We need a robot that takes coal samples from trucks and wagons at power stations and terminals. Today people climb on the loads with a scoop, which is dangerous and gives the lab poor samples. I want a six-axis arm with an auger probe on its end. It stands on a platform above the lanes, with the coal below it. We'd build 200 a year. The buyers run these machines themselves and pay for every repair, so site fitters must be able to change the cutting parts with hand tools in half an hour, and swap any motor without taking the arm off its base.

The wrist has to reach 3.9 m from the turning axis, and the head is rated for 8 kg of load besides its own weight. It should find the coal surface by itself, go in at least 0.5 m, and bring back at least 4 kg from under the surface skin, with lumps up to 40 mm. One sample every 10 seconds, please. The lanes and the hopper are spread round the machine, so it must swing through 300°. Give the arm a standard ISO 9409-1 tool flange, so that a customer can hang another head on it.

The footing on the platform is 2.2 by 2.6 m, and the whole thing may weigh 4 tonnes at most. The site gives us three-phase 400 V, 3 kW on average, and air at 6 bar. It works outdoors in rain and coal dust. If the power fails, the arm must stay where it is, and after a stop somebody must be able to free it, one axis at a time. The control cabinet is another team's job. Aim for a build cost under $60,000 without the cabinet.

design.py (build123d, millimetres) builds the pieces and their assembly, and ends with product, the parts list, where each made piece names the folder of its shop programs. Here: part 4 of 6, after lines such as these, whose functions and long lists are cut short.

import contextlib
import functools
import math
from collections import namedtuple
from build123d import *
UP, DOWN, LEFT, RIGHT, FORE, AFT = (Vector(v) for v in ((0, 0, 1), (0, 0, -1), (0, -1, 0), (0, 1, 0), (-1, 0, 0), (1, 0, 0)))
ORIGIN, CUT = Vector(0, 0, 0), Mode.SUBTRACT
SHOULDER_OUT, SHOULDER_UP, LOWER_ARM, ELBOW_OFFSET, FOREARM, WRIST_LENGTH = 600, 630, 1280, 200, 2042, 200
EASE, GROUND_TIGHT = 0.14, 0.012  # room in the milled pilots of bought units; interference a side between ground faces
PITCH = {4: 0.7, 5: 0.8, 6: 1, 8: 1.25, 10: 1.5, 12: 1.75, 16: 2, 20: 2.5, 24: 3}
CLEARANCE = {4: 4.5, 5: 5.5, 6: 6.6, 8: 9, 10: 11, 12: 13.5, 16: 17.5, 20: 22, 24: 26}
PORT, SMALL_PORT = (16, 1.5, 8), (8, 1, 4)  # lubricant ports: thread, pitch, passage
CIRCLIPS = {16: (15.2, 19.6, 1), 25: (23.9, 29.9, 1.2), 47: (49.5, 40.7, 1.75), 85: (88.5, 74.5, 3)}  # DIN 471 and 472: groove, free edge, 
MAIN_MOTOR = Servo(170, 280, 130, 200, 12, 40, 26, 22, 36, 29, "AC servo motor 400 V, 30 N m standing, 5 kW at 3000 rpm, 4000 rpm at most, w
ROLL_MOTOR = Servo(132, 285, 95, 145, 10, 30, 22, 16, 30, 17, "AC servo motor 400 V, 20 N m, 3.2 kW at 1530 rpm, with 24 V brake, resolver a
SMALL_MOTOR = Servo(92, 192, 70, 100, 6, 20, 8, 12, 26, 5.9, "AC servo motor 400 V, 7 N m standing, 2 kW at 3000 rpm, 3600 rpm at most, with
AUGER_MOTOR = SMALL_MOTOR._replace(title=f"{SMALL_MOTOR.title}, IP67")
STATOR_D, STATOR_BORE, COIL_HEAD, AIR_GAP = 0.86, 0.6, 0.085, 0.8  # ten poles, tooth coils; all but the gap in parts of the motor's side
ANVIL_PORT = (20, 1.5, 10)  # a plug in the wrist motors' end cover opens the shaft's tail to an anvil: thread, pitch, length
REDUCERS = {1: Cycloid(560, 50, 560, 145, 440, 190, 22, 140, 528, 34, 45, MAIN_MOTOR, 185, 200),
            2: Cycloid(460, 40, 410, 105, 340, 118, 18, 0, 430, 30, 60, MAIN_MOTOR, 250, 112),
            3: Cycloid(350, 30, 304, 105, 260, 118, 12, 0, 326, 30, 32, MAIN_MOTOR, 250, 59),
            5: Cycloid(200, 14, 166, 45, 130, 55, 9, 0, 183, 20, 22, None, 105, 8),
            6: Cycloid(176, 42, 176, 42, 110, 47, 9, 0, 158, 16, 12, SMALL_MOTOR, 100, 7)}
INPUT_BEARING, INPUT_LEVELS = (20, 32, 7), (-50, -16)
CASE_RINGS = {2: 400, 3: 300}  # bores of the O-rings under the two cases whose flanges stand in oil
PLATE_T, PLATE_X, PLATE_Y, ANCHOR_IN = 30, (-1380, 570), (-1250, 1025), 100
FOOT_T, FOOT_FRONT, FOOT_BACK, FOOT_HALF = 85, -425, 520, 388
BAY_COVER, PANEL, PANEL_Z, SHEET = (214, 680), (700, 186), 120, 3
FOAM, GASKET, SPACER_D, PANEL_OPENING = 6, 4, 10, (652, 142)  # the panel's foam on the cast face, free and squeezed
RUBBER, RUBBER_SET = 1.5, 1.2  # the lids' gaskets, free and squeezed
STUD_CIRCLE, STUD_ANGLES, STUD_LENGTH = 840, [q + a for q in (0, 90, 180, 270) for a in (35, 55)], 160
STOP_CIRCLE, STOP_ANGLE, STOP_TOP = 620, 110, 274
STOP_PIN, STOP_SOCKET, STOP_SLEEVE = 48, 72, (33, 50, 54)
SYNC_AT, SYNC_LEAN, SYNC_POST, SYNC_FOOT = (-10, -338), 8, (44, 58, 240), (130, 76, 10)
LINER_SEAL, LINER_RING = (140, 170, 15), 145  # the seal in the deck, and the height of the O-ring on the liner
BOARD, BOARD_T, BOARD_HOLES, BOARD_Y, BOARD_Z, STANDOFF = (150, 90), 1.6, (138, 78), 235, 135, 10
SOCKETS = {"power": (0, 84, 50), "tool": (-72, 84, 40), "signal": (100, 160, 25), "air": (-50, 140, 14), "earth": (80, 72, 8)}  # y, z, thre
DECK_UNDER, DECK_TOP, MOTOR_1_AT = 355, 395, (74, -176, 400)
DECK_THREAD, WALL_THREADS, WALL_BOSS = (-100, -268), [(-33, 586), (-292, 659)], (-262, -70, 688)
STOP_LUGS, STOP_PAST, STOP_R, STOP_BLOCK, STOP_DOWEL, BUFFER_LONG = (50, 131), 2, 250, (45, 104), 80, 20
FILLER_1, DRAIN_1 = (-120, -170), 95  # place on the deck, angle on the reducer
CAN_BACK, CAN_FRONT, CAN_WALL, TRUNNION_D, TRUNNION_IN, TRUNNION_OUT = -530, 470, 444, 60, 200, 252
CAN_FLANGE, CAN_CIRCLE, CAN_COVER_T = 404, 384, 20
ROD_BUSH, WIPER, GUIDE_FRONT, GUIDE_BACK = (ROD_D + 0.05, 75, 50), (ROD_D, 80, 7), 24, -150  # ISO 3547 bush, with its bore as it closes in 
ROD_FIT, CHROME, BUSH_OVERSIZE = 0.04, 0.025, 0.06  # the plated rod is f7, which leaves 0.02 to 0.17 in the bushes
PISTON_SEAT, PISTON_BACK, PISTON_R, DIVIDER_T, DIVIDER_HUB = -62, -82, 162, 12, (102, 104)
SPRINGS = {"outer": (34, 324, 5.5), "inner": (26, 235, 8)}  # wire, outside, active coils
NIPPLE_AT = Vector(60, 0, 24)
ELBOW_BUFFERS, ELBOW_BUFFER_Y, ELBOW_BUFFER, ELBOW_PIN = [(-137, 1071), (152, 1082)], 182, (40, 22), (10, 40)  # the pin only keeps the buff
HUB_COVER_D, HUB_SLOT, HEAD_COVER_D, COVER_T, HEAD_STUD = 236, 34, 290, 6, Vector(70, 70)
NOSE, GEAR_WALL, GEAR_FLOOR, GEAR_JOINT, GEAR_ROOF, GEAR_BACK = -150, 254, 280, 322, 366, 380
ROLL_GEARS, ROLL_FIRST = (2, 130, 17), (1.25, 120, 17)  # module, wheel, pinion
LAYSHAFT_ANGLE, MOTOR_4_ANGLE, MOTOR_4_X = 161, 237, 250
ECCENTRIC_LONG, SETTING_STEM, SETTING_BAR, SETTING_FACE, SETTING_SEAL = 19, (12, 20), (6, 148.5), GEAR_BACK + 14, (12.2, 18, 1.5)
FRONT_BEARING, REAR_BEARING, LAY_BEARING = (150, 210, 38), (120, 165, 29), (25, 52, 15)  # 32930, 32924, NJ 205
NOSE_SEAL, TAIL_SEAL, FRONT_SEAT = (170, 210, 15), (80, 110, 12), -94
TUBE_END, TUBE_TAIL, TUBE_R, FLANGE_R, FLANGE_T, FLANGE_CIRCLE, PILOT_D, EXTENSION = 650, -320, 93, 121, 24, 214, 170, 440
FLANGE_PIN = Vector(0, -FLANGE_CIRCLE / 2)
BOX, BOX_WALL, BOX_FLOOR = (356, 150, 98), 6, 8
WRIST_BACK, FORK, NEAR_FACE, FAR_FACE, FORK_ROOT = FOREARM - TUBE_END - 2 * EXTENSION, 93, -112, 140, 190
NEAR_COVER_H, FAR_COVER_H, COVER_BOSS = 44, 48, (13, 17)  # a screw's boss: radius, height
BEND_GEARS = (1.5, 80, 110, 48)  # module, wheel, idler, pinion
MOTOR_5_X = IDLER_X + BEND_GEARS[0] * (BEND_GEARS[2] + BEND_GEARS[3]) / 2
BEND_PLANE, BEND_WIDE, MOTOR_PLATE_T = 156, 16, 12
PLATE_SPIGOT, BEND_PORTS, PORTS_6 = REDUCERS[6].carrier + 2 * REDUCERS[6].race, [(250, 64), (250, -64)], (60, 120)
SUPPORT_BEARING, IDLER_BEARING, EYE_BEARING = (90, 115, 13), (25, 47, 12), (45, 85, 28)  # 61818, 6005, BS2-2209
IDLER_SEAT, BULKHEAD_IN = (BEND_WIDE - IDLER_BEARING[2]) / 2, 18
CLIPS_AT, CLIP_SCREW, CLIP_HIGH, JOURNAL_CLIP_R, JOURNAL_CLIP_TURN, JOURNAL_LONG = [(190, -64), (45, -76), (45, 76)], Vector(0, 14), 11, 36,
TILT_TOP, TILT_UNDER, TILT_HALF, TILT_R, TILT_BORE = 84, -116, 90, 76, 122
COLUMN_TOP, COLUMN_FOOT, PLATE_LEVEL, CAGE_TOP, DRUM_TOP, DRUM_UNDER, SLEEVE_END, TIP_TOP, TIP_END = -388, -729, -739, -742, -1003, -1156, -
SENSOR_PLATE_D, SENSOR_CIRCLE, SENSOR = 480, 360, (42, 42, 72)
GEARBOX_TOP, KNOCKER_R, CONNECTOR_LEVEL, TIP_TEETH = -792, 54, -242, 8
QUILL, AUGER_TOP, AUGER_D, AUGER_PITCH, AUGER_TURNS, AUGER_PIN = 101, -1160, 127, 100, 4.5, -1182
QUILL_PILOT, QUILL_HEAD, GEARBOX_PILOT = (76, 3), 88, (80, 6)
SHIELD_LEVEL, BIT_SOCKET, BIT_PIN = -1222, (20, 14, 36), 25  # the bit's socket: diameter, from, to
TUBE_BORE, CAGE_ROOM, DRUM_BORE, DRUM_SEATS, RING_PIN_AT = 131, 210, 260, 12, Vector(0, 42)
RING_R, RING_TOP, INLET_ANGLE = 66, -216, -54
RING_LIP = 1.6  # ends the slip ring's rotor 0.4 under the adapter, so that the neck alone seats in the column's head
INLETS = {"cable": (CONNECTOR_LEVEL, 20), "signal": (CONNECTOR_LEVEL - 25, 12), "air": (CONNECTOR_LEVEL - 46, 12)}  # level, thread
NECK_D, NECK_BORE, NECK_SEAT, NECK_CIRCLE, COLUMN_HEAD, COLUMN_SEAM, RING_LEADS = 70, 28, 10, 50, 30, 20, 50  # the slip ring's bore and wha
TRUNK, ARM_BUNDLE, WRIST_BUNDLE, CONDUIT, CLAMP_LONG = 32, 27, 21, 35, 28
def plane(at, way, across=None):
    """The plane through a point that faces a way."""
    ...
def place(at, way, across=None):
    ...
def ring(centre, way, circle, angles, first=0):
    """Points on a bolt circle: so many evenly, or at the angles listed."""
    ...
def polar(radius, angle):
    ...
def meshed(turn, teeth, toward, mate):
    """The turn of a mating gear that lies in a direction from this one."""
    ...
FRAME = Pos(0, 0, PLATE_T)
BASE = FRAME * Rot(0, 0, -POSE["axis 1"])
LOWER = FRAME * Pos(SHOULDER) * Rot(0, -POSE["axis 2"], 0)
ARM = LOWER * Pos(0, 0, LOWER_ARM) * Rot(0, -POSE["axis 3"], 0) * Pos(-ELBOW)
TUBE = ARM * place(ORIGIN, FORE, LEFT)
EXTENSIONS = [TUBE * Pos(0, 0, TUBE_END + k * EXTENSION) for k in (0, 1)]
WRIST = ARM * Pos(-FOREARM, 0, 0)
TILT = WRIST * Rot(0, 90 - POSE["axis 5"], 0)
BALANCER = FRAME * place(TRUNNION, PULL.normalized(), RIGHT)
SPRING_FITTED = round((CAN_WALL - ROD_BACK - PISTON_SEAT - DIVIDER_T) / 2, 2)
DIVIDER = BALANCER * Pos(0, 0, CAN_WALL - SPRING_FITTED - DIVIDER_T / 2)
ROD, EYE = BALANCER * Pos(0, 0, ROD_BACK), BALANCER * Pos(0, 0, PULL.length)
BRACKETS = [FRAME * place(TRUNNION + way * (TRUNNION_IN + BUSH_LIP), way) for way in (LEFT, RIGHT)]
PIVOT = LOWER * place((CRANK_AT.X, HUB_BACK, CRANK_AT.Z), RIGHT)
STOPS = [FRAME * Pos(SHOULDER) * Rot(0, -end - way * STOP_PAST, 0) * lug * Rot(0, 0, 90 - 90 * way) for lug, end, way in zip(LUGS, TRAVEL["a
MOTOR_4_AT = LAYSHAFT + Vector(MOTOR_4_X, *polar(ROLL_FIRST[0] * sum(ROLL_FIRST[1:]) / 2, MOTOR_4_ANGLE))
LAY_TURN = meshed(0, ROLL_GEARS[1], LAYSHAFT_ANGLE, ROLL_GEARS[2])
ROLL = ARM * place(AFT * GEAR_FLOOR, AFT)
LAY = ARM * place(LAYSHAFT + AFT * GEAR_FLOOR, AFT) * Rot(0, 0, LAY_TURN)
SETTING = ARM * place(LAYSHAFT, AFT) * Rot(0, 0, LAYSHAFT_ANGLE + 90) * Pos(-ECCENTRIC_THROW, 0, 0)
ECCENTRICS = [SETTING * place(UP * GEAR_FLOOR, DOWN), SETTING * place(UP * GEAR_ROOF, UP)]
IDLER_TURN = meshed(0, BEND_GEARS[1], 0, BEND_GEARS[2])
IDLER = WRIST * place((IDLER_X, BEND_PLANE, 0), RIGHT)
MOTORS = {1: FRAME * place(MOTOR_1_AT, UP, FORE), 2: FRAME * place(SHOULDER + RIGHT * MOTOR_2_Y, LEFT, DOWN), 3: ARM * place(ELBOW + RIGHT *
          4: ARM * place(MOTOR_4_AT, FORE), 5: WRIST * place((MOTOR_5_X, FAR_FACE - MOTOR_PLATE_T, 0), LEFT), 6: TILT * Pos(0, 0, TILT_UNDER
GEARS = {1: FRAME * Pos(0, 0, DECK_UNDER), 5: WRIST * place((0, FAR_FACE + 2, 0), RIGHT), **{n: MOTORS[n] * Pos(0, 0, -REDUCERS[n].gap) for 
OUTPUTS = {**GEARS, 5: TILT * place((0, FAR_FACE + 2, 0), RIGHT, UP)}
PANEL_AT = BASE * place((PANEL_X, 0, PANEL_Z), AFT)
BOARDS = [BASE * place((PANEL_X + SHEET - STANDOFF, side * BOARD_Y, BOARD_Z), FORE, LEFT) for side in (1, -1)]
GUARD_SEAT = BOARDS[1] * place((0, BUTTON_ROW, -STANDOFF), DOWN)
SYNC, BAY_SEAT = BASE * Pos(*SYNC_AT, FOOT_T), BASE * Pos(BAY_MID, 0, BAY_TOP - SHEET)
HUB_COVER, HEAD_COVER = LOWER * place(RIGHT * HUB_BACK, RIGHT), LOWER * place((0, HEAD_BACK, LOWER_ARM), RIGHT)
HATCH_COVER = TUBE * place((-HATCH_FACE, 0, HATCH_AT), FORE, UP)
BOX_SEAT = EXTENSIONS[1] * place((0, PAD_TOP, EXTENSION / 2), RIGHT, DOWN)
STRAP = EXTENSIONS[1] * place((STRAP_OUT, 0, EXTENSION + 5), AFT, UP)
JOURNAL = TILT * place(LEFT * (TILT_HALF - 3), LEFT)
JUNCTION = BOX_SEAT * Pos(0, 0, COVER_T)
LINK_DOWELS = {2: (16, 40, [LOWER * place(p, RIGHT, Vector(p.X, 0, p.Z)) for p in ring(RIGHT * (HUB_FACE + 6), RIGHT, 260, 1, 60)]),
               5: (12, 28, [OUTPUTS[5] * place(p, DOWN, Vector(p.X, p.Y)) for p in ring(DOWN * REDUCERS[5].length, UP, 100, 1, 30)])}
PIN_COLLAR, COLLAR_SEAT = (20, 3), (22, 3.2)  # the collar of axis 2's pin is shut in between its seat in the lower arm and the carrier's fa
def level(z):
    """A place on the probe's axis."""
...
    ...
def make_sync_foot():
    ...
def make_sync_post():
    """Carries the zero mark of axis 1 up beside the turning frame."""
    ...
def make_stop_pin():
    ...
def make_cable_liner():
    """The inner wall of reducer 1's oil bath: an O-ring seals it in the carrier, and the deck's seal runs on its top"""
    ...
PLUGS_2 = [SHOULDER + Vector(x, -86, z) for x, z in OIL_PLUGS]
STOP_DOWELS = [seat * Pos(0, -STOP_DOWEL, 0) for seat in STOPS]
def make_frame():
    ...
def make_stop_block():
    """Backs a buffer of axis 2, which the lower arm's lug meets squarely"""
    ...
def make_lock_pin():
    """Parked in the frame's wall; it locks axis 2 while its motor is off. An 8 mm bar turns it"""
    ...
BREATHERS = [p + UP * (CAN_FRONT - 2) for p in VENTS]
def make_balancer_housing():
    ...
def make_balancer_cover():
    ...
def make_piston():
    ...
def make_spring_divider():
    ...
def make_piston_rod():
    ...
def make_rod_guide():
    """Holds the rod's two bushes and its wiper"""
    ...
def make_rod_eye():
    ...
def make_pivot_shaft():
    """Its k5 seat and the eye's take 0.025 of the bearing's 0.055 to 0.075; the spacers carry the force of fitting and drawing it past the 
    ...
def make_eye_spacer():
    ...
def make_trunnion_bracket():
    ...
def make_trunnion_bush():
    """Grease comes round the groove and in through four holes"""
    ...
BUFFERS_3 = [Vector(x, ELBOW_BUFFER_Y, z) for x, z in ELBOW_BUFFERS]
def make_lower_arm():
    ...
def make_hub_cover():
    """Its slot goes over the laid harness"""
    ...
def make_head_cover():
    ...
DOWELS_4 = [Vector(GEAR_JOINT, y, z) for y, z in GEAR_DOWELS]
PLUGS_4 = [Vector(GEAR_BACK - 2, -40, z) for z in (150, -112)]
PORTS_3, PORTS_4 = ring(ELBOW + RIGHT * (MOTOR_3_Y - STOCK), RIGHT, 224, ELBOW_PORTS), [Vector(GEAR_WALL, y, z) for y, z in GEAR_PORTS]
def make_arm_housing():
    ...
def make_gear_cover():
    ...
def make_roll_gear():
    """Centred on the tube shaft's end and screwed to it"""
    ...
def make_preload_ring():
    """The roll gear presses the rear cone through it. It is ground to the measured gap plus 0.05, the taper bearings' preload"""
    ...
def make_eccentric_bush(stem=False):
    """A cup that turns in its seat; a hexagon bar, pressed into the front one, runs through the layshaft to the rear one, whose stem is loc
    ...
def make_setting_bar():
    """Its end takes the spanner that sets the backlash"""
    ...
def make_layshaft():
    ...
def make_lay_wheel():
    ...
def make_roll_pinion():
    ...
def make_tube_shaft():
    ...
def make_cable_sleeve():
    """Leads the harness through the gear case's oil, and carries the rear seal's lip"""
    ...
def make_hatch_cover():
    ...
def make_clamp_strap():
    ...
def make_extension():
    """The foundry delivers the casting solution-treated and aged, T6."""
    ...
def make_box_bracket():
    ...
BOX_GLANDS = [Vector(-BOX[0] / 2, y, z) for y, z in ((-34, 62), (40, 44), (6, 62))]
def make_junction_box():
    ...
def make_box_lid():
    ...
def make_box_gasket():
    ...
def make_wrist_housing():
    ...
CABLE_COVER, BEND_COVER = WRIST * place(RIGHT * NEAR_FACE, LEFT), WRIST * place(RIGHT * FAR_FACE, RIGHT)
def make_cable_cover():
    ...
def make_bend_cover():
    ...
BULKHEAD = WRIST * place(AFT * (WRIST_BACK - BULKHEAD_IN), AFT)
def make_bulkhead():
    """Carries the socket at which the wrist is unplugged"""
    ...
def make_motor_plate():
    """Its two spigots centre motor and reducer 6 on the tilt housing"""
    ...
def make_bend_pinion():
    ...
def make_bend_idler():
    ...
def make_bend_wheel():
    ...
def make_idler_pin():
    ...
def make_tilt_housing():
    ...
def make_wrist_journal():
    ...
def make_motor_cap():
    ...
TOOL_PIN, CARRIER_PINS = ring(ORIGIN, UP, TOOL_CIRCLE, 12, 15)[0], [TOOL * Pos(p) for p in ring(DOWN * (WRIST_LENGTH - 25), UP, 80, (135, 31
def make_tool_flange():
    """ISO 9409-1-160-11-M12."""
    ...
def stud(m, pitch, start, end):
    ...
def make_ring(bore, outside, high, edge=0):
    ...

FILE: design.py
@piece
def make_diamond_pin(d, long, collar):
    """Its shank is pressed in; its head bears on two lands, across x"""
    shank, head, middle = (d + 0.015) / 2, (d - 0.01) / 2, long / 2
    with BuildPart() as pin:
        spun([(0, middle), (head, middle), (head, long, -d / 10), (0, long)])
        slab([(0.42 * d, 0), (0, 0.8 * d), (-0.42 * d, 0), (0, -0.8 * d)], Plane.XY, middle, long, mode=Mode.INTERSECT)
        spun([(0, 0), (shank, 0, -d / 10), (shank, middle), (0, middle)])
        if collar:
            spun(band(0, PIN_COLLAR[0], middle - COLLAR_SEAT[1], middle - COLLAR_SEAT[1] + PIN_COLLAR[1]))
    return pin.part


@piece
def make_nut(m, pitch, flats, high):
    with BuildPart() as nut:
        slab(hexagon(flats), Plane.XY, 0, high)
        spun(band(m, 1.17 * flats, 0, high, -min(0.07 * flats, high / 4)), mode=Mode.INTERSECT)
        feature("nut thread", m=m, pitch=pitch, start=0, end=high)
    return nut.part


@piece
def make_dome_nut():
    """DIN 1587 M12."""
    with BuildPart() as nut:
        slab(hexagon(18), Plane.XY, 0, 9.6)
        spun([(0, 9), (8.55, 9), (8.55, 24, 8.5), (0, 24)])
        spun(band(0, 12, 0, 14.4), mode=CUT)
    return nut.part


@piece
def make_circlip(size):
    """As it lies in its groove; without its eyes"""
    groove, edge, thick = CIRCLIPS[size]
    with BuildPart() as clip:
        spun(band(*sorted((groove, edge)), 0, thick))
        slab(oblong(size, size / 5, 0, size / 2), Plane.XY, 0, thick, mode=CUT)
    return clip.part


@piece
def make_lock_nut(m, pitch, outside, high):
    with BuildPart() as nut:
        spun([(m / 2, 0), (outside / 2, 0, -high / 4), (outside / 2, high), (m / 2, high)])
        with PolarLocations(outside / 2, 4):
            Box(outside / 14, outside / 10, 3 * high, mode=CUT)
        feature("nut thread", m=m, pitch=pitch, start=0, end=high)
    return nut.part


@piece
def make_key(wide, high, long):
    """DIN 6885 A; it lies along z, on x = 0."""
    with BuildPart() as key:
        slab(oblong(wide, long, wide / 2 - 0.01), END, 0, high)
    return key.part


@piece
def make_o_ring(bore, cord):
    with BuildPart() as seal:
        Torus((bore + cord) / 2, cord / 2)
    return seal.part


@piece
def make_lip_seal(bore, outside, wide):
    r, rim, wall = bore / 2 - (outside - bore) / 32, outside / 2, (outside - bore) / 8  # the lip is drawn free, inside its shaft's size
    with BuildPart() as seal:
        spun([(r, 0), (r + wall, 0), (r + 1.5 * wall, 0.7 * wide), (rim - wall, 0.7 * wide), (rim - wall, 0), (rim, 0), (rim, wide), (r + wall / 2, wide), (r, 0.3 * wide)])
    return seal.part


@piece
def make_plug():
    with BuildPart() as plug:
        spun([(0, -14), (10, -14, -1), (10, 0), (14.5, 0), (14.5, 14, -2), (0, 14)])
        slab(hexagon(10), Plane.XY, 4, 14, mode=CUT)
        stud(20, 1.5, 0, -14)
    return plug.part


@piece
def make_grub(m, pitch, long, dog=0, dog_long=0):
    """A flush plug, or a set screw with its dog point; z = 0 is its top."""
    tip = [(dog / 2, dog_long - long), (dog / 2, -long)] if dog else []
    with BuildPart() as grub:
        spun([(0, 0), (m / 2, 0, -0.3), (m / 2, dog_long - long, -0.3), *tip, (0, -long)])
        slab(hexagon(m / 2), Plane.XY, -0.4 * long, 0, mode=CUT)
        stud(m, pitch, 0, dog_long - long)
    return grub.part


@piece
def make_buffer():
    with BuildPart() as buffer:
        spun([(0, -12), (5, -12, -1), (5, 0), (20, 0), (20, BUFFER_LONG, 3), (0, BUFFER_LONG)])
        stud(10, PITCH[10], 0, -12)
    return buffer.part


@piece
def make_fitting(m, thread, flats, high, bore):
    """A gland, socket or hose fitting: a thread, a hexagon and a round mouth."""
    with BuildPart() as fitting:
        spun([(0, -thread), (m / 2, -thread, -0.5), (m / 2, 0), (flats / 2 - 1, 0), (flats / 2 - 1, high, -1), (0, high)])
        slab(hexagon(flats), Plane.XY, 0, 6)
        if bore:
            spun(band(-bore - 8 if bore <= -20 else 0, abs(bore), -thread if bore > 0 else high - 12, high), mode=CUT)
        if -20 < bore < 0:
            feature("nut thread", m=-bore, pitch=1, start=high, end=high - 12)
        stud(m, 1.5 if m > 8 else PITCH[m], 0, -thread)
    return fitting.part


@piece
def make_elbow_plug(d, long):
    """A plug with a knurled sleeve, whose lead leaves sideways along x."""
    with BuildPart() as plug:
        spun([(0, -10), (d / 2 - 3, -10, -0.5), (d / 2 - 3, 0), (d / 2, 0, -1), (d / 2, 0.4 * long, -1), (d / 2 - 3, 0.4 * long), (d / 2 - 3, 0.7 * long), (d / 2, 0.7 * long), (d / 2, long + d / 2, 3), (0, long + d / 2)])
        spun(band(0, d - 3, 0, ELBOW_PLUG, -1), plane(UP * long, AFT))
        stud(d - 6, 1, 0, -10)
    return plug.part


@piece
def make_block_clamp(*bundles):
    """The bundles, each a bore and a height, run along x; the clamp's two halves are drawn as one"""
    side, top = max(bundles[0][0] / 2 + 2.5, 18), max(high + bore / 2 + 6 for bore, high in bundles)
    with BuildPart() as clamp:
        slab(oblong(CLAMP_LONG, CLAMP_SCREWS + 16, 4), Plane.XY, 0, CLAMP_FOOT)
        slab([(-side, 0), (side, 0), (side, top, 12), (-side, top, 12)], END, -CLAMP_LONG / 2, CLAMP_LONG / 2)
        for bore, high in bundles:
            spun(band(0, bore, -CLAMP_LONG, CLAMP_LONG), plane(UP * high, AFT), CUT)
        drilled("screws", grid(0, CLAMP_SCREWS, CLAMP_FOOT), UP, CLEARANCE[6], CLAMP_FOOT + 1)
    return clamp.part


@piece
def make_collar(bore):
    """The bundle runs along z; the flange clamp's two halves are drawn as one"""
    with BuildPart() as collar:
        spun([(bore / 2, 0, 3), (COLLAR_SCREWS / 2 + 9, 0), (COLLAR_SCREWS / 2 + 9, COLLAR_T, 2), (bore / 2, COLLAR_T, 3)])
        drilled("screws", grid(COLLAR_SCREWS, 0, COLLAR_T), UP, CLEARANCE[6], COLLAR_T + 1)
    return collar.part


@piece
def make_clip():
    with BuildPart() as clip:
        slab(oblong(12, 22, 0, 0, 10), Plane.XY, 0, 4)
        slab(oblong(CLIP_BORE + 6, 20, 4, 0, 10), END, -6, 6)
        spun(band(0, CLIP_BORE, -7, 7), plane(UP * CLIP_HIGH, AFT), CUT)
        drilled("screw", [CLIP_SCREW], DOWN, CLEARANCE[5], 4)
    return clip.part


@piece
def make_standoff():
    with BuildPart() as post:
        spun(band(4, 7.1, 0, STANDOFF))
    return post.part


@piece
def make_boot():
    with BuildPart() as boot:
        spun([(5, -1.5), (7.2, -1.5, -0.5), (7.2, 0), (6.5, 0), (6.5, SHEET), (8.5, SHEET), (7.5, SHEET + 4.7, 2), (0, SHEET + 4.7), (0, -1.7), (2.5, -1.7), (2.5, SHEET + 3.2), (5, SHEET + 3.2, 1)])
    return boot.part


@piece
def make_terminals():
    with BuildPart() as strip:
        slab(oblong(16, 122, 3), Plane.XY, 0, 5)
        slab(oblong(40, 100, 2), Plane.XY, 0, 62)
        drilled("screws", grid(0, 112, 5), UP, CLEARANCE[4], 6)
    return strip.part


@piece
def make_motor_housing(servo):
    side, long, room = servo.side, servo.length, round(STATOR_D * servo.side)
    flange, cap, seat = 1.5 * servo.screw, round(0.8 * long), servo.shaft + round(side / 6)
    with BuildPart() as housing:
        slab(oblong(side, side, 4), Plane.XY, 0, cap - 1)
        spun(band(0, servo.circle + 2.6 * servo.screw, 0, long), mode=Mode.INTERSECT)
        for angle in (45, 135, 225, 315):  # flutes for the mounting screws
            slab(oblong(side, 4 * servo.screw, 1.4 * servo.screw, (servo.circle + side) / 2 - servo.screw - 1), Plane.XY.rotated((0, 0, angle)), flange, long, mode=CUT)
        slab(octagon(side - 4, side / 8), Plane.XY, cap - 1, cap + 1)
        tapered([(cap + 1, octagon(side, side / 6)), (long, octagon(side - 2, side / 6))], Plane.XY, edge=side / 20)
        for way in (LEFT, RIGHT) * (servo == MAIN_MOTOR):  # side covers
            cover = plane(way * (side / 2) + UP * (flange + cap) / 2, way)
            slab(oblong(84, 184, 8), cover, -2, 2.5, 1)
            for at in grid(64, 164):
                spun(band(4, 10, 2, 5, 0.5), plane(cover.from_local_coords(at), way))
        spotted("cover screws", ring(UP * (long - 4), UP, 0.78 * side, 4, 45), UP, servo.screw, 5)
        spun([(0, -10), (servo.spigot / 2 - 0.02, -10, -1), (servo.spigot / 2 - 0.02, -7), (servo.spigot / 2 - 2.4, -7), (servo.spigot / 2 - 2.4, -3), (servo.spigot / 2 - 0.02, -3), (servo.spigot / 2 - 0.02, 0), (0, 0)]
             if side > SMALL_MOTOR.side else band(0, servo.spigot - 0.04, -4, 0))
        spun([(0, -11), (servo.shaft / 2 + 0.1, -11), (servo.shaft / 2 + 0.1, 4), (seat / 2, 4), (seat / 2, 24), (room / 2, 24), (room / 2, 0.6 * long), (seat / 2, 0.6 * long), (seat / 2, 0.6 * long + 16),
              (room / 2, 0.6 * long + 16), (room / 2, 0.84 * long), (0.22 * side, 0.84 * long), (0.22 * side, long - 12), (0, long - 12)], mode=CUT)
        drilled("screws", ring(UP * flange, UP, servo.circle, 4, 45), UP, CLEARANCE[servo.screw], flange)
        if servo == SMALL_MOTOR:
            tapped("anvil port", [UP * long], UP, ANVIL_PORT[0], 12, ANVIL_PORT[1])
        for plug, mouth, way, size in MOTOR_SOCKETS[servo].values():
            if servo == SMALL_MOTOR:
                slab(oblong(*size), plane(mouth, way), -9.5, 1, mode=CUT)
            else:
                spun([(0, -18), (size / 2, -18), (size / 2, 0), (0.4 * size, 0), (0.4 * size, -12), (0.27 * size, -12), (0.27 * size, 0), (0, 0)], plane(mouth, way))
    return housing.part


def stator_sizes(servo):
    """The bore's radius, and the heights at which the coils start, the iron starts and ends, and the coils end."""
    start, end, head = 26, 0.6 * servo.length - 2, round(COIL_HEAD * servo.side)
    return round(STATOR_BORE * servo.side / 2), start, start + head, end - head, end


@piece
def make_motor_stator(servo):
    room, (bore, start, low, high, end) = round(STATOR_D * servo.side) / 2, stator_sizes(servo)
    with BuildPart() as stator:
        spun([(bore + 1, start, 3), (room - 3, start, 3), (room - 3, low), (room, low), (room, high), (room - 3, high), (room - 3, end, 3), (bore + 1, end, 3), (bore + 1, high), (bore, high), (bore, low), (bore + 1, low)])
    return stator.part


@piece
def make_motor_rotor(servo):
    bore, _, low, high, end = stator_sizes(servo)
    shaft, magnets = servo.shaft / 2, bore - AIR_GAP
    with BuildPart() as rotor:
        spun([(0, servo.depth - servo.nose), (servo.bore / 2, servo.depth - servo.nose), (servo.bore / 2, -servo.nose), (shaft, -servo.nose, -0.5), (shaft, 20.05), (shaft + 1, 20.05), (shaft + 1, low), (magnets, low),
              (magnets, high), (shaft + 1, high), (shaft + 1, end + 1.95), (shaft, end + 1.95), (shaft, servo.length - 15), (0, servo.length - 15)])
    return rotor.part


def reducer_levels(gear):
    """Depths under the motor side: planets, first bearing, discs, second bearing, seal."""
    return [-round(gear.height * k) for k in (0.2, 0.34, 0.62, 0.82)] + [-gear.height]


def crank_centres(gear):
    reach = (gear.carrier + gear.bore) / 4 if gear.bore else (gear.carrier + gear.pinion) / 4
    return ring(ORIGIN, UP, 2 * reach, 3 if gear.bore else 2)


def pillar_centres(gear):
    return ring(ORIGIN, UP, (gear.carrier + gear.bore) / 2 + 6, 3 if gear.bore else 2, 60 if gear.bore else 90), round((gear.carrier - gear.bore) / (8 if gear is REDUCERS[5] else 4))


@piece
def make_reducer_case(n):
    gear = REDUCERS[n]
    bore, (_, pins, under, _, end) = gear.carrier / 2 + gear.race, reducer_levels(gear)
    step = [(gear.flange / 2 - 0.02, -gear.thick), (gear.barrel / 2 - 0.02, -gear.thick)] if gear.barrel < gear.flange else []
    with BuildPart() as case, one_cut():
        spun([(bore, 0), (gear.flange / 2 - 0.02, 0, -0.5), *step, (gear.barrel / 2 - 0.02, end, -gear.race / 6), (bore, end), (bore, under), (bore - gear.race / 2, under), (bore - gear.race / 2, pins), (bore, pins)])
        if n == 2:
            tap_for("Case 2 screw", GEARS[2])
        else:
            clear_for(f"Case {n} screw", GEARS[n], sunk=10 * (n == 6))
        if n in CASE_RINGS:
            spun(band(CASE_RINGS[n] - 1, CASE_RINGS[n] + 7, -2.3, 0), mode=CUT)
        if n == 6:
            tap_for("Arm top screw", GEARS[6])
            for angle in range(15, 360, 15):
                way = AFT.rotate(Axis.Z, angle)
                if angle in PORTS_6:
                    ported("port", [way * (gear.flange / 2) + DOWN * 6], way, gear.flange / 2 - bore, SMALL_PORT)
                else:
                    spotted("notch", [way * (gear.flange / 2 - 3) + DOWN * 6], way, 9, 4)
            slab([(-15, -16, 2), (-9, -41, 2), (9, -41, 2), (15, -16, 2)], SIDE, 85, gear.flange / 2 + 2)  # index plate
            zero_mark((0, -gear.flange / 2 - 2, -35), LEFT)
        if n == 1:
            with Locations(DOWN * (gear.thick + 50)), PolarLocations(gear.circle / 2 + 9, 24, 12.5):
                Cylinder(20, 100, mode=CUT)
            slab(oblong(64, 44, 4, gear.flange / 2 + 14), Plane.XY.rotated((0, 0, STOP_ANGLE + 180)), end + 30, end + 60)  # stop lug
            ported("drain", [DRAIN_AT], AFT.rotate(Axis.Z, DRAIN_1), gear.flange / 2 - bore)
            for angle in (185, 230, 260):
                drilled("side hole", [(*polar(gear.flange / 2, angle), -40)], AFT.rotate(Axis.Z, angle), 14, 18)
    return case.part


@piece
def make_reducer_carrier(n):
    gear = REDUCERS[n]
    (top, pins, under, _, _), (pillars, d) = reducer_levels(gear), pillar_centres(gear)
    with BuildPart() as carrier:
        spun(band(gear.bore or gear.pinion + 6, gear.carrier - 0.04, pins, top))
        if gear.bore:
            flared("lead-in", UP * top, UP, gear.bore)
        with Locations(*[p + UP * (pins + under) / 2 for p in pillars]):
            Cylinder(d / 2, pins - under)
        spun([(gear.bore / 2, under), (gear.bore / 2, -gear.length), (gear.carrier / 2 - 0.02, -gear.length, -0.5), (gear.carrier / 2 - 0.02, under)])
        spotted("crank bearings", [p + UP * (under - 2) for p in crank_centres(gear)], UP, gear.pinion, top - under + 2)
        if n == 5:
            clear_for("Carrier 5 screw", OUTPUTS[5], sunk=3)
            spun(band(0, INPUT_BEARING[1], INPUT_LEVELS[0], top), mode=CUT)
            spun(band(0, gear.pinion + 6, INPUT_LEVELS[0] - 1, top), mode=CUT)
        else:
            tap_for("Flange screw" if n == 6 else f"Carrier {n} screw", OUTPUTS[n])
        if n in LINK_DOWELS:
            dowel_holes(n, OUTPUTS[n], UP)
        if n == 6:
            drilled("dowel holes", [(OUTPUTS[6].inverse() * at).position for at in CARRIER_PINS], DOWN, 8.1, 11, reamed=True)
    return carrier.part


@piece
def make_reducer_cranks(n):
    """The two cycloid discs, on crankshafts with their spur planets; they ride with the carrier without their own turn"""
    gear = REDUCERS[n]
    (top, pins, under, _, _), (pillars, d), cranks = reducer_levels(gear), pillar_centres(gear), crank_centres(gear)
    eye = INPUT_BEARING[1] + 4 if n == 5 else (gear.bore or gear.pinion) + 10
    with BuildPart() as pack:
        for throw, low, high in ((1, under + 0.1, (pins + under) / 2 - 0.5), (-1, (pins + under) / 2 + 0.5, pins - 0.1)):
            spun(band(eye, gear.carrier + gear.race - 2.2, low, high), plane(RIGHT * throw, UP))
        spotted("windows", [p + UP * under for p in pillars], UP, d + 4, pins - under)
        for at in cranks:
            spun(band(0, gear.pinion, under - 2, -2), plane(at, UP))
            if not gear.bore:
                spun(band(0, 2 * at.length - gear.pinion - 0.4, top + 1, -1), plane(at, UP))
        if gear.bore:
            spun(band(gear.bore + 10, 2 * math.hypot(*MOTOR_1_AT[:2]) - gear.pinion - 0.4, top + 3, -2))
        if n == 5:
            drilled("screws", seen_from("Carrier 5 screw", OUTPUTS[5]).points, DOWN, 15, gear.length + pins)
    return pack.part


@piece
def make_reducer_pinion(n):
    gear = REDUCERS[n]
    end, r = reducer_levels(gear)[0] + 1, gear.pinion / 2
    with BuildPart() as pinion:
        if gear.motor:
            shoulder, shank = gear.gap - gear.motor.nose, gear.motor.bore / 2 + GROUND_TIGHT
            spun([(0, end), (r, end, -1), (r, shoulder), (shank, shoulder), (shank, shoulder + gear.motor.depth - 2, -1), (0, shoulder + gear.motor.depth - 2)])
        else:
            seat, foot, low, high = BEND_PLANE - FAR_FACE - 2, INPUT_LEVELS[0], INPUT_LEVELS[0] + INPUT_BEARING[2] + 0.05, INPUT_LEVELS[1] - 0.05
            spun([(0, foot), (r, foot, -0.5), (r, low), (r + 2, low), (r + 2, high), (r, high),
                  (r, seat), (8, seat), *circlip_groove(16, 8, seat + BEND_WIDE), (8, seat + BEND_WIDE + 3, -0.5), (0, seat + BEND_WIDE + 3)])
            slab(oblong(5, 5, 0, 7.3), Plane.XY, seat, seat + BEND_WIDE - 2)  # key
    return pinion.part


@piece
def make_planetary_case():
    high, pilot, deep = GEARBOX_TOP - DRUM_TOP, GEARBOX_PILOT[0] / 2 - 0.01, GEARBOX_PILOT[1]
    with BuildPart() as case:
        slab(oblong(142, 142, -14), Plane.XY, 0, 15)
        spun([(0, -deep), (pilot, -deep, -0.5), (pilot, 0), (70, 0), (70, 15), (73, 18), (73, 58), (71, 60), (73, 62), (73, 138), (71, 140), (73, 142), (73, high - 22, 8), (45, high - 18), (0, high - 18)])
        slab(oblong(92, 92, -10), Plane.XY, high - 20, high)
        slab(oblong(98, 104, 6, 0, 112), SIDE, 40, 75)  # inspection cover
        for at in grid(80, 86):
            spun(band(3, 9, 74, 78, 0.5), plane((at.X, 0, 112 + at.Y), LEFT))
        spun([(0, -7), (20.05, -7), (20.05, 60), (56, 60), (56, 132.1), (16, 132.1), (16, high - 22), (35, high - 22), (35, high), (0, high)], mode=CUT)
        clear_for("Gearbox screw", level(DRUM_TOP))
        tap_for("Motor 7 screw", level(DRUM_TOP))
    return case.part


@piece
def make_planetary_carrier():
    with BuildPart() as carrier:
        spun([(10, 0), (20, 0), (20, 60.05), (52, 60.05), (52, 96), (0, 96), (0, 38), (10, 38)])
        with Locations(UP * 114), PolarLocations(32, 3):
            Cylinder(23.8, 36)
        keyway(6, 12.8, 0, 38)
    return carrier.part


@piece
def make_planetary_sun():
    shoulder = GEARBOX_TOP - DRUM_TOP - SMALL_MOTOR.nose
    with BuildPart() as sun:
        spun([(0, 98), (8, 98, -1), (8, shoulder), (6 + GROUND_TIGHT, shoulder), (6 + GROUND_TIGHT, shoulder + 24, -1), (0, shoulder + 24)])
    return sun.part


@piece
def make_ring_stator():
    with BuildPart() as stator:
        spun(band(96.1, 2 * RING_R, COLUMN_TOP + 6.1, RING_TOP, -1))
        spun(band(125, 2 * RING_R, COLUMN_TOP + 1, COLUMN_TOP + 10))
        way = AFT.rotate(Axis.Z, INLET_ANGLE)
        for z, m in INLETS.values():
            spotted("inlet seat", [way * (RING_R - 2) + UP * z], way, m + 8, 3)
            tapped("inlet", [way * (RING_R - 2) + UP * z], way, m, 11.5, 1.5)
        tap_for("Arm foot screw", TILT)
    return stator.part


@piece
def make_ring_rotor():
    bore = NECK_D / 2 + 0.05
    with BuildPart() as rotor:
        spun([(bore, COLUMN_TOP, -1), (62, COLUMN_TOP), (62, COLUMN_TOP + 6), (48, COLUMN_TOP + 6), (48, RING_TOP + 0.1), (52, RING_TOP + 0.1), (52, RING_TOP + RING_LIP), (bore, RING_TOP + RING_LIP, -2.5)])
        drilled("drive pin hole", [RING_PIN_AT + UP * COLUMN_TOP], DOWN, 6.2, 9)
    return rotor.part


@piece
def make_sensor():
    with BuildPart() as sensor:
        slab(oblong(*SENSOR[:2], 4), Plane.XY, -SENSOR[2], -30, 2)
        slab(oblong(SENSOR[0] - 4, SENSOR[1] - 2, 4), Plane.XY, -32, 0)
        spun(band(0, 32, -SENSOR[2] - 4, -SENSOR[2]))
        tapped("screws", grid(0, 28), UP, 4, 10)
    return sensor.part


@piece
def make_grommet(cable, hole, wall):
    bore, waist, lip = cable / 2 + 0.1, hole / 2, 0.6 * hole
    with BuildPart() as grommet:
        spun([(bore, 2), (lip, 2, 1), (lip, 0), (waist, 0), (waist, -wall), (lip, -wall), (waist, -wall - 2), (bore, -wall - 2)])
    return grommet.part


@piece
def make_flight():
    with BuildPart() as flight:
        sweep(Plane.XZ * outline(band(28.2, AUGER_D, -1.5, 1.5)), Edge.make_helix(AUGER_PITCH, AUGER_PITCH * AUGER_TURNS, AUGER_D / 4, lefthand=True), is_frenet=True)
    return flight.part


@piece
def make_bit():
    """Its two edges cut level with the crown's teeth, and lift the coal onto the flight"""
    socket, low, high = BIT_SOCKET
    with BuildPart() as bit:
        spun([(0, -10), (18, 6), (18, high, -1), (0, high)])
        for way in (AFT, FORE):
            slab([(10, 0), (-10, 30), (-17, 26), (0, 3)], plane(ORIGIN, way, UP.cross(way)), 8, AUGER_D / 2 - 2)
        spun(band(0, socket, low, high), mode=CUT)
        drilled("pin hole", [(0, 18, BIT_PIN)], RIGHT, 8, 38, above=2)
    return bit.part


# ---------------------------------------------------------------- Parts list: each piece, and the body and place of each copy
ELBOW_PLUG, CLIP_BORE, LOCK_WASHER, EARTH_LUG = 26, 11, 0.8, 1
LEADS, PLUG_LENGTHS = {"cable": 9, "signal": 7.5, "air": 6}, {"cable": 104, "signal": 125, "air": 142}
# Each motor's sockets for power with brake and thermistor, and for the resolver: plug, mouth, way out, size
MOTOR_SOCKETS = {servo: {"m": (power[0], mouth - apart, way, power[1]), "r": (signal[0], mouth + apart, way, signal[1])} for servo, mouth, apart, way, power, signal in (
    (MAIN_MOTOR, Vector(MAIN_MOTOR.side / 2 + 14, 0, MAIN_MOTOR.length - 29), Vector(0, 15, 14), AFT, ("M23 8", 26), ("M17 7", 19)),
    (ROLL_MOTOR, Vector(0, 22, ROLL_MOTOR.length + 14), AFT * 16, UP, ("M23 8", 26), ("M17 7", 19)),
    (SMALL_MOTOR, Vector(0, 18, SMALL_MOTOR.length), AFT * 12, UP, ("Mini-Fit 2x4", (18.8, 10.4)), ("Micro-Fit 2x4", (13.7, 7.7))),
    (AUGER_MOTOR, Vector(0, 0, AUGER_MOTOR.length + 14), FORE * 15, UP, ("M17 8", 19), ("M12 8", 13)))}
ORANGE, IRON, STEEL, STAINLESS, GEAR_STEEL = "#d9601f paint", "ductile iron", "mild steel S235", "stainless steel 304", "case-hardening steel 16MnCr5"
Part_ = namedtuple("Part_", "make sizes places entry")
PARTS = {}


def on(body, *places):
    return [(body, at) for at in places]


def made(name, make, material, finish, places):
    PARTS[name] = Part_(make, (), places, {"folder": name.lower().replace(" ", "_"), "material": material, "finish": finish})


def bought(name, title, make, sizes, places, finish=None, **more):
    PARTS[name] = Part_(make, sizes, places, {"bought": title, **({"finish": finish} if finish else {}), **more})


def bearing(name, title, sizes, inner, outer, places, **more):
    """A bearing as its two rings, without balls or rollers"""
    bore, outside, wide = sizes
    race = round(bore + 0.32 * (outside - bore), 1)
    bought(f"{name} inner", title, make_ring, (bore, race, wide), on(inner, *places), "steel", **more)
    bought(f"{name} outer", title, make_ring, (race + (0.1 if more else 0.6), outside, wide), on(outer, *places), "steel", **more)


def circlip(name, size, places):
    standard = 471 if CIRCLIPS[size][0] < size else 472
    bought(name, f"circlip DIN {standard} {size} x {CIRCLIPS[size][2]}", make_circlip, (size,), places, "blackened steel", material="spring steel")


def fitting(name, title, m, thread, flats, high, bore, places, nut=0, finish="nickel"):
    """A screwed fitting; nut is the sheet behind which its lock nut sits."""
    bought(name, title, make_fitting, (m, thread, flats, high, bore), places, finish, material="brass C360")
    if nut:
        bought(f"{name} nut", f"lock nut M{m} for panel fittings", make_nut, (m, 1.5 if m > 8 else PITCH[m], flats, 5), [(body, at * Pos(0, 0, -nut - 5)) for body, at in places], "nickel", material="brass C360")


made("Floor plate", make_floor_plate, STEEL, "#5c5c5e paint", on("base", BASE * Pos(0, 0, -PLATE_T)))
made("Base", make_base, IRON, ORANGE, on("base", BASE))
made("Bay cover", make_bay_cover, STEEL, "zinc steel", on("base", BAY_SEAT * Pos(0, 0, RUBBER_SET)))
made("Bay gasket", make_bay_gasket, "rubber EPDM", "black rubber", on("base", BAY_SEAT * Pos(0, 0, (RUBBER_SET - RUBBER) / 2)))
made("Connector panel", make_connector_panel, STEEL, "zinc steel", on("base", PANEL_AT))
made("Panel gasket", make_panel_gasket, "foam", "black rubber", on("base", PANEL_AT * Pos(0, 0, -(GASKET + FOAM) / 2)))
bought("Panel spacer", f"spacer sleeve 6.4 x {SPACER_D} x {GASKET}", make_ring, (6.4, SPACER_D, GASKET), on("base", *[PANEL_AT * Pos(p) for p in BOLTS["Panel screw"].points]), "zinc steel", material=STEEL)
made("Measurement board", make_measurement_board, "FR4", "green", on("base", BOARDS[0]))
made("Brake board", make_board, "FR4", "green", on("base", BOARDS[1]))

made("Button guard", make_button_guard, STEEL, "zinc steel", on("base", GUARD_SEAT))
made("Sync foot", make_sync_foot, STEEL, "blackened steel", on("base", SYNC))
made("Sync post", make_sync_post, "aluminium 6061-T6", "aluminium", on("base", SYNC * Pos(0, 0, SYNC_FOOT[2])))
made("Stop pin", make_stop_pin, "alloy steel 42CrMo4", "blackened steel", on("base", BASE * Pos(STOP_AT)))
LINER = GEARS[1] * Pos(0, 0, 2 - REDUCERS[1].length)
made("Cable liner", make_cable_liner, "steel C45", "blackened steel", on("base", LINER))
bought("Liner O-ring", "ORING 135x3", make_o_ring, (135, 3), on("base", LINER * Pos(0, 0, LINER_RING)))
bought("Liner seal", "radial shaft seal 140 x 170 x 15 NBR", make_lip_seal, LINER_SEAL, on("frame", GEARS[1] * Pos(0, 0, 1)), "black rubber", material="rubber NBR")
bought("Stop sleeve", "polyurethane buffer sleeve 33 x 50 x 54", make_ring, (*STOP_SLEEVE, 2), on("base", BASE * Pos(STOP_AT.X, STOP_AT.Y, STOP_TOP - STOP_SLEEVE[2])), "black rubber", material="TPU")
bought("Stud", f"ROD M24x{STUD_LENGTH}", make_ring, (0, 24, -STUD_LENGTH), on("base", *[BASE * Pos(p + UP * (STUD_LENGTH - PLATE_T + 1)) for p in STUDS]), "blackened steel")
bought("Stud washer", "ISO7089 M24", make_ring, (25, 44, 4), on("base", *[BASE * Pos(p + UP * (FOOT_T - 2)) for p in STUDS]), "blackened steel")
bought("Stud nut", "ISO4032 M24", make_nut, (24, 3, 36, 21.5), on("base", *[BASE * Pos(p + UP * (FOOT_T + 2)) for p in STUDS]), "blackened steel")
bought("Guide pin", "ISO2338 20x120", make_ring, (0, 20, 120, -2), on("base", *[BASE * Pos(p + DOWN * (PLATE_T - 2)) for p in GUIDE_PINS]), "blackened steel")
bought("Standoff", f"STANDOFF M4x{STANDOFF}", make_standoff, (), on("base", *STANDOFFS))
bought("Button boot", "sealing boot for push buttons, 13 mm hole", make_boot, (), on("base", *[at * Pos(0, 0, -SHEET) for at in BOOTS]), "black rubber", material="rubber")
OUTLETS = {name: PANEL_AT * Pos(y, z - PANEL_Z, SHEET) for name, (y, z, m) in SOCKETS.items()}
fitting("Power socket", "motor power socket M50, 630 V, 14 poles of 35 A for 4 mm2 and 18 of 16 A for 0.14 to 1.5 mm2", 50, 20, 58, 34, -46, on("base", OUTLETS["power"]), SHEET)
fitting("Tool socket", "hybrid socket M40, 28 poles, 630 V 16 A", 40, 20, 46, 24, -38, on("base", OUTLETS["tool"]) + on("forearm", BULKHEAD * Pos(0, 0, SHEET)), SHEET)
fitting("Signal socket", "signal socket M23, 12 poles", 25, 16, 30, 24, -20, on("base", OUTLETS["signal"]), SHEET)
fitting("Air inlet", "bulkhead push-in fitting M14 for 6 mm hose", 14, 18, 19, 16, 4, on("base", OUTLETS["air"]), SHEET)
fitting("Earth stud", "earth stud M8", 8, 20, 13, 18, 0, on("base", OUTLETS["earth"]), SHEET + LOCK_WASHER, "brass")
ARM_STUD = HEAD_COVER * place(HEAD_STUD, DOWN)
fitting("Arm earth stud", "earth stud M8", 8, 20, 13, 18, 0, on("lower arm", ARM_STUD), COVER_T + LOCK_WASHER, "brass")
# Each earth lug lies on the nut that holds its stud, under a lock washer and a nut of its own
EARTH_LUGS = [("base", OUTLETS["earth"] * place(DOWN * (SHEET + LOCK_WASHER + 5), DOWN)), ("lower arm", ARM_STUD * place(DOWN * (COVER_T + LOCK_WASHER + 5), DOWN))]
bought("Earth washer", "toothed lock washer DIN 6798 A 8.4", make_ring, (8.4, 15, LOCK_WASHER),
       [(body, at * Pos(0, 0, z)) for z in (-5 - LOCK_WASHER, EARTH_LUG) for body, at in EARTH_LUGS], "zinc steel", material="spring steel")
bought("Earth lug nut", "lock nut M8 for panel fittings", make_nut, (8, PITCH[8], 13, 5), [(body, at * Pos(0, 0, EARTH_LUG + LOCK_WASHER)) for body, at in EARTH_LUGS], "nickel", material="brass C360")

made("Frame", make_frame, IRON, ORANGE, on("frame", FRAME))
made("Trunnion bracket", make_trunnion_bracket, "structural steel S355", ORANGE, on("frame", *BRACKETS))
made("Trunnion bush", make_trunnion_bush, "phosphor bronze", "bronze", on("frame", *BRACKETS))
fitting("Grease nipple", "grease nipple DIN 71412 M8", 8, 7, 9, 14, 2, on("frame", *[seat * place(NIPPLE_AT, AFT) for seat in BRACKETS]))
made("Stop block", make_stop_block, "steel C45", "blackened steel", on("frame", *STOPS))
bought("Stop dowel", "ISO2338 20x60", make_ring, (0, 20, 60, -2), on("frame", *[at * Pos(0, 0, -30) for at in STOP_DOWELS]))
bought("Shoulder buffer", f"polyurethane buffer 40 x {BUFFER_LONG} on a steel stud M10", make_buffer, (), on("frame", *[seat * place((0, -BUFFER_LONG, STOP_BLOCK[0] / 2), RIGHT) for seat in STOPS]), "black rubber", grams=70)
made("Lock pin", make_lock_pin, "alloy steel 42CrMo4", "zinc steel", on("frame", FRAME * place((WALL_THREADS[1][0], -44, WALL_THREADS[1][1]), LEFT)))
DRAIN_AT = Vector(*polar(REDUCERS[1].flange / 2, DRAIN_1), reducer_levels(REDUCERS[1])[3] + 4.5)
bought("Port plug", "flush taper plug DIN 906 M16x1.5", make_grub, (*PORT[:2], 9),
       on("frame", FRAME * Pos(*FILLER_1, DECK_TOP), GEARS[1] * place(DRAIN_AT, AFT.rotate(Axis.Z, DRAIN_1), UP)) + on("arm housing", *[ARM * place(p, LEFT) for p in PORTS_3], *[ARM * place(p, FORE) for p in PORTS_4])
       + on("forearm", *[BEND_COVER * Pos(x, y, FAR_COVER_H) for x, y in BEND_PORTS]), "zinc steel", material=STEEL)
bought("Small port plug", "flush taper plug DIN 906 M8x1", make_grub, (*SMALL_PORT[:2], 8),
       on("tilt", *[GEARS[6] * Rot(0, 0, angle) * place((REDUCERS[6].flange / 2, 0, -6), AFT) for angle in PORTS_6]), "zinc steel", material=STEEL)
bought("Oil plug", "sealing plug M20x1.5", make_plug, (), on("frame", *[FRAME * place(p, LEFT) for p in PLUGS_2]) + on("arm housing", *[ARM * place(p, AFT) for p in PLUGS_4])
       + on("balancer", BALANCER * place(UP * (CAN_BACK - CAN_COVER_T), DOWN)), "zinc steel", material=STEEL)

made("Balancer housing", make_balancer_housing, IRON, ORANGE, on("balancer", BALANCER))
made("Balancer cover", make_balancer_cover, "structural steel S355", ORANGE, on("balancer", BALANCER * Pos(0, 0, CAN_BACK - CAN_COVER_T)))
GUIDE = BALANCER * Pos(0, 0, CAN_FRONT)
made("Rod guide", make_rod_guide, "steel C45", "blackened steel", on("balancer", GUIDE))
made("Spring divider", make_spring_divider, IRON, "cast iron", on("spring divider", DIVIDER))
bought("Rod bush", "PTFE-lined plain bush 70 x 75 x 50", make_ring, (ROD_BUSH[0], ROD_BUSH[1] + BUSH_OVERSIZE, ROD_BUSH[2]),
       on("balancer", *[GUIDE * Pos(0, 0, z) for z in (GUIDE_BACK, GUIDE_FRONT - WIPER[2] - ROD_BUSH[2])]) + on("spring divider", *[DIVIDER * place(way, way) for way in (DOWN, UP)]), "bronze", material="phosphor bronze")
bought("Rod wiper", "rod wiper seal 70 x 80 x 7 NBR", make_lip_seal, WIPER, on("balancer", GUIDE * place(UP * GUIDE_FRONT, DOWN)), "black rubber", material="rubber NBR")
fitting("Breather", "sintered breather M10", 10, 8, 14, 12, 0, on("balancer", *[BALANCER * Pos(p) for p in BREATHERS]), finish="brass")
made("Piston", make_piston, IRON, "cast iron", on("balancer rod", ROD))
made("Piston rod", make_piston_rod, "alloy steel 42CrMo4", "chrome", on("balancer rod", ROD))
made("Rod eye", make_rod_eye, "alloy steel 42CrMo4", "blackened steel", on("balancer rod", EYE))
for name, (wire, outside, coils) in SPRINGS.items():
    made(f"Balancer {name} spring", functools.partial(make_ring, outside - 2 * wire, outside, SPRING_FITTED), "spring steel", "blackened steel",
         on("balancer", *[DIVIDER * Pos(0, 0, z) for z in (DIVIDER_T / 2, -DIVIDER_T / 2 - SPRING_FITTED)]))
bearing("Eye bearing", "sealed spherical roller bearing BS2-2209-2RS C3", EYE_BEARING, "lower arm", "balancer rod", [EYE * place(FORE * (EYE_BEARING[2] / 2), AFT)], kg=0.7)
EYE_SIDES = [EYE * place(way * (EYE_BEARING[2] / 2), way) for way in (AFT, FORE)]
circlip("Eye circlip", EYE_BEARING[1], on("balancer rod", EYE_SIDES[0]))
made("Eye spacer", make_eye_spacer, "steel C45", "blackened steel", on("lower arm", *EYE_SIDES))

made("Lower arm", make_lower_arm, IRON, ORANGE, on("lower arm", LOWER))
made("Pivot shaft", make_pivot_shaft, "alloy steel 42CrMo4", "blackened steel", on("lower arm", PIVOT))
made("Hub cover", make_hub_cover, STEEL, ORANGE, on("lower arm", HUB_COVER))
made("Head cover", make_head_cover, STEEL, ORANGE, on("lower arm", HEAD_COVER))
ELBOW_STOPS = [LOWER * place(p, LEFT) for p in BUFFERS_3]
bought("Elbow stop pin", "ISO2338 10x40", make_ring, (0, *ELBOW_PIN, -1), on("lower arm", *[at * Pos(0, 0, ELBOW_BUFFER[1] - ELBOW_PIN[1]) for at in ELBOW_STOPS]), ORANGE)
bought("Elbow buffer", "polyurethane buffer 9 x 40 x 22", make_ring, (ELBOW_PIN[0] - 1, *ELBOW_BUFFER, 2), on("lower arm", *ELBOW_STOPS), ORANGE, material="TPU")

made("Arm housing", make_arm_housing, IRON, ORANGE, on("arm housing", ARM))
made("Gear cover", make_gear_cover, "aluminium A356", ORANGE, on("arm housing", ARM))
made("Tube shaft", make_tube_shaft, IRON, ORANGE, on("forearm", TUBE))
made("Roll gear", make_roll_gear, GEAR_STEEL, "steel", on("forearm", ROLL))
made("Preload ring", make_preload_ring, "steel C45", "steel", on("forearm", ROLL))
made("Eccentric bush", make_eccentric_bush, "steel C45", "steel", on("arm housing", ECCENTRICS[0]))
made("Setting bush", functools.partial(make_eccentric_bush, True), "steel C45", "steel", on("arm housing", ECCENTRICS[1]))
made("Setting bar", make_setting_bar, "steel C45", "steel", on("arm housing", SETTING * Pos(0, 0, GEAR_FLOOR - ECCENTRIC_LONG + 0.2)))
bought("Setting seal", "copper sealing ring DIN 7603 A 12 x 18", make_ring, SETTING_SEAL, on("arm housing", SETTING * Pos(0, 0, SETTING_FACE)), "copper", material="copper")
bought("Setting nut", "DIN1587 M12", make_dome_nut, (), on("arm housing", SETTING * Pos(0, 0, SETTING_FACE + SETTING_SEAL[2])), "zinc steel")
made("Layshaft", make_layshaft, GEAR_STEEL, "steel", on("layshaft", LAY))
made("Lay wheel", make_lay_wheel, GEAR_STEEL, "steel", on("layshaft", LAY * Pos(0, 0, 4)))
made("Roll pinion", make_roll_pinion, GEAR_STEEL, "steel", on("rotor 4", ARM * place(MOTOR_4_AT + AFT * ROLL_MOTOR.nose, AFT) * Rot(0, 0, meshed(LAY_TURN, ROLL_FIRST[1], MOTOR_4_ANGLE, ROLL_FIRST[2]))))
made("Cable sleeve", make_cable_sleeve, "steel C45", "blackened steel", on("forearm", ARM * place(FORE * TUBE_TAIL, AFT)))
bearing("Front bearing", "taper roller bearing 32930", FRONT_BEARING, "forearm", "arm housing", [TUBE * Pos(0, 0, -FRONT_SEAT)], kg=3.9)
bearing("Rear bearing", "taper roller bearing 32924", REAR_BEARING, "forearm", "arm housing", [TUBE * Pos(0, 0, -GEAR_FLOOR)], kg=1.8)
bearing("Lay bearing", "cylindrical roller bearing NJ 205 C3", LAY_BEARING, "layshaft", "arm housing", [LAY * Pos(0, 0, z) for z in (-LAY_BEARING[2], GEAR_ROOF - GEAR_FLOOR)], kg=0.14)
bought("Nose seal", "radial shaft seal 170 x 210 x 15 NBR", make_lip_seal, NOSE_SEAL, on("arm housing", TUBE * Pos(0, 0, 134)), "black rubber", material="rubber NBR")
bought("Tail seal", "radial shaft seal 80 x 110 x 12 NBR", make_lip_seal, TAIL_SEAL, on("arm housing", ARM * place(AFT * (GEAR_BACK - 1), AFT)), "black rubber", material="rubber NBR")
bought("Lay key", "parallel key DIN 6885 A 8 x 7 x 20", make_key, (8, 7, 20), on("layshaft", LAY * Pos(10, 0, 13)), "steel", material="steel C45")
bought("Cover dowel", "ISO2338 8x24", make_ring, (0, 8, 24, -0.8), on("arm housing", *[ARM * place(p + FORE * 13, AFT) for p in DOWELS_4]))

made("Hatch cover", make_hatch_cover, STEEL, ORANGE, on("forearm", HATCH_COVER))
made("Extension", make_extension, "aluminium A356", ORANGE, on("forearm", *EXTENSIONS))
made("Clamp strap", make_clamp_strap, STEEL, "zinc steel", on("forearm", STRAP))
bought("Flange dowel", "ISO2338 10x24", make_ring, (0, 10, 24, -1), on("forearm", *[TUBE * Pos(FLANGE_PIN + UP * (TUBE_END + k * EXTENSION - 14)) for k in range(3)]))
made("Box bracket", make_box_bracket, STEEL, "black paint", on("forearm", BOX_SEAT))
made("Junction box", make_junction_box, "aluminium A356", "#a3a9aa paint", on("forearm", JUNCTION))
made("Box lid", make_box_lid, "aluminium 5052-H32", "#a3a9aa paint", on("forearm", JUNCTION * Pos(0, 0, BOX[2] + RUBBER_SET)))
made("Box gasket", make_box_gasket, "rubber EPDM", "black rubber", on("forearm", JUNCTION * Pos(0, 0, BOX[2] + (RUBBER_SET - RUBBER) / 2)))
bought("Terminal strip", "terminal strip, 24 poles, 630 V 16 A, with an earthing foot and a hose coupler", make_terminals, (), on("forearm", JUNCTION * Pos(0, 0, BOX_FLOOR)), "grey plastic", grams=220)
GLANDS = [JUNCTION * place(p, FORE) for p in BOX_GLANDS]
fitting("Lead gland", "cable gland M20", 20, 9, 24, 34, LEADS["cable"], on("forearm", GLANDS[0]))
fitting("Hose gland", "cable gland M16", 16, 9, 20, 28, LEADS["air"], on("forearm", GLANDS[1]))
fitting("Signal gland", "cable gland M20", 20, 9, 24, 28, LEADS["signal"], on("forearm", GLANDS[2]))

made("Wrist housing", make_wrist_housing, IRON, ORANGE, on("forearm", WRIST))
made("Cable cover", make_cable_cover, "aluminium A356", ORANGE, on("forearm", CABLE_COVER))
made("Bend cover", make_bend_cover, "aluminium A356", ORANGE, on("forearm", BEND_COVER))
made("Bulkhead", make_bulkhead, STEEL, "zinc steel", on("forearm", BULKHEAD))
made("Motor plate", make_motor_plate, "aluminium 6061-T6", ORANGE, on("forearm", MOTORS[5]) + on("tilt", MOTORS[6]))
made("Bend pinion", make_bend_pinion, GEAR_STEEL, "steel", on("rotor 5", WRIST * place((MOTOR_5_X, FAR_FACE - MOTOR_PLATE_T + SMALL_MOTOR.nose, 0), RIGHT) * Rot(0, 0, meshed(IDLER_TURN, BEND_GEARS[2], 0, BEND_GEARS[3]))))
made("Bend idler", make_bend_idler, GEAR_STEEL, "steel", on("idler", IDLER * Rot(0, 0, IDLER_TURN)))
made("Bend wheel", make_bend_wheel, GEAR_STEEL, "steel", on("input 5", WRIST * place(RIGHT * BEND_PLANE, RIGHT)))
made("Idler pin", make_idler_pin, "alloy steel 42CrMo4", "steel", on("forearm", IDLER))
made("Tilt housing", make_tilt_housing, IRON, ORANGE, on("tilt", TILT))
made("Wrist journal", make_wrist_journal, "steel C45", "blackened steel", on("tilt", JOURNAL))
made("Motor cap", make_motor_cap, "aluminium 6061-T6", ORANGE, on("tilt", TILT * Pos(0, 0, TILT_TOP)))
made("Tool flange", make_tool_flange, "steel C45", "blackened steel", on("probe", level(-WRIST_LENGTH)))
bearing("Idler bearing", "BEARING 6005", IDLER_BEARING, "forearm", "idler", [IDLER * Pos(0, 0, IDLER_SEAT)])
circlip("Idler circlip", IDLER_BEARING[1], on("idler", IDLER * place(UP * IDLER_SEAT, DOWN)))
circlip("Idler pin circlip", IDLER_BEARING[0], on("forearm", IDLER * Pos(0, 0, IDLER_SEAT + IDLER_BEARING[2])))
circlip("Bend wheel circlip", 16, on("input 5", WRIST * place(RIGHT * (BEND_PLANE + BEND_WIDE), RIGHT)))
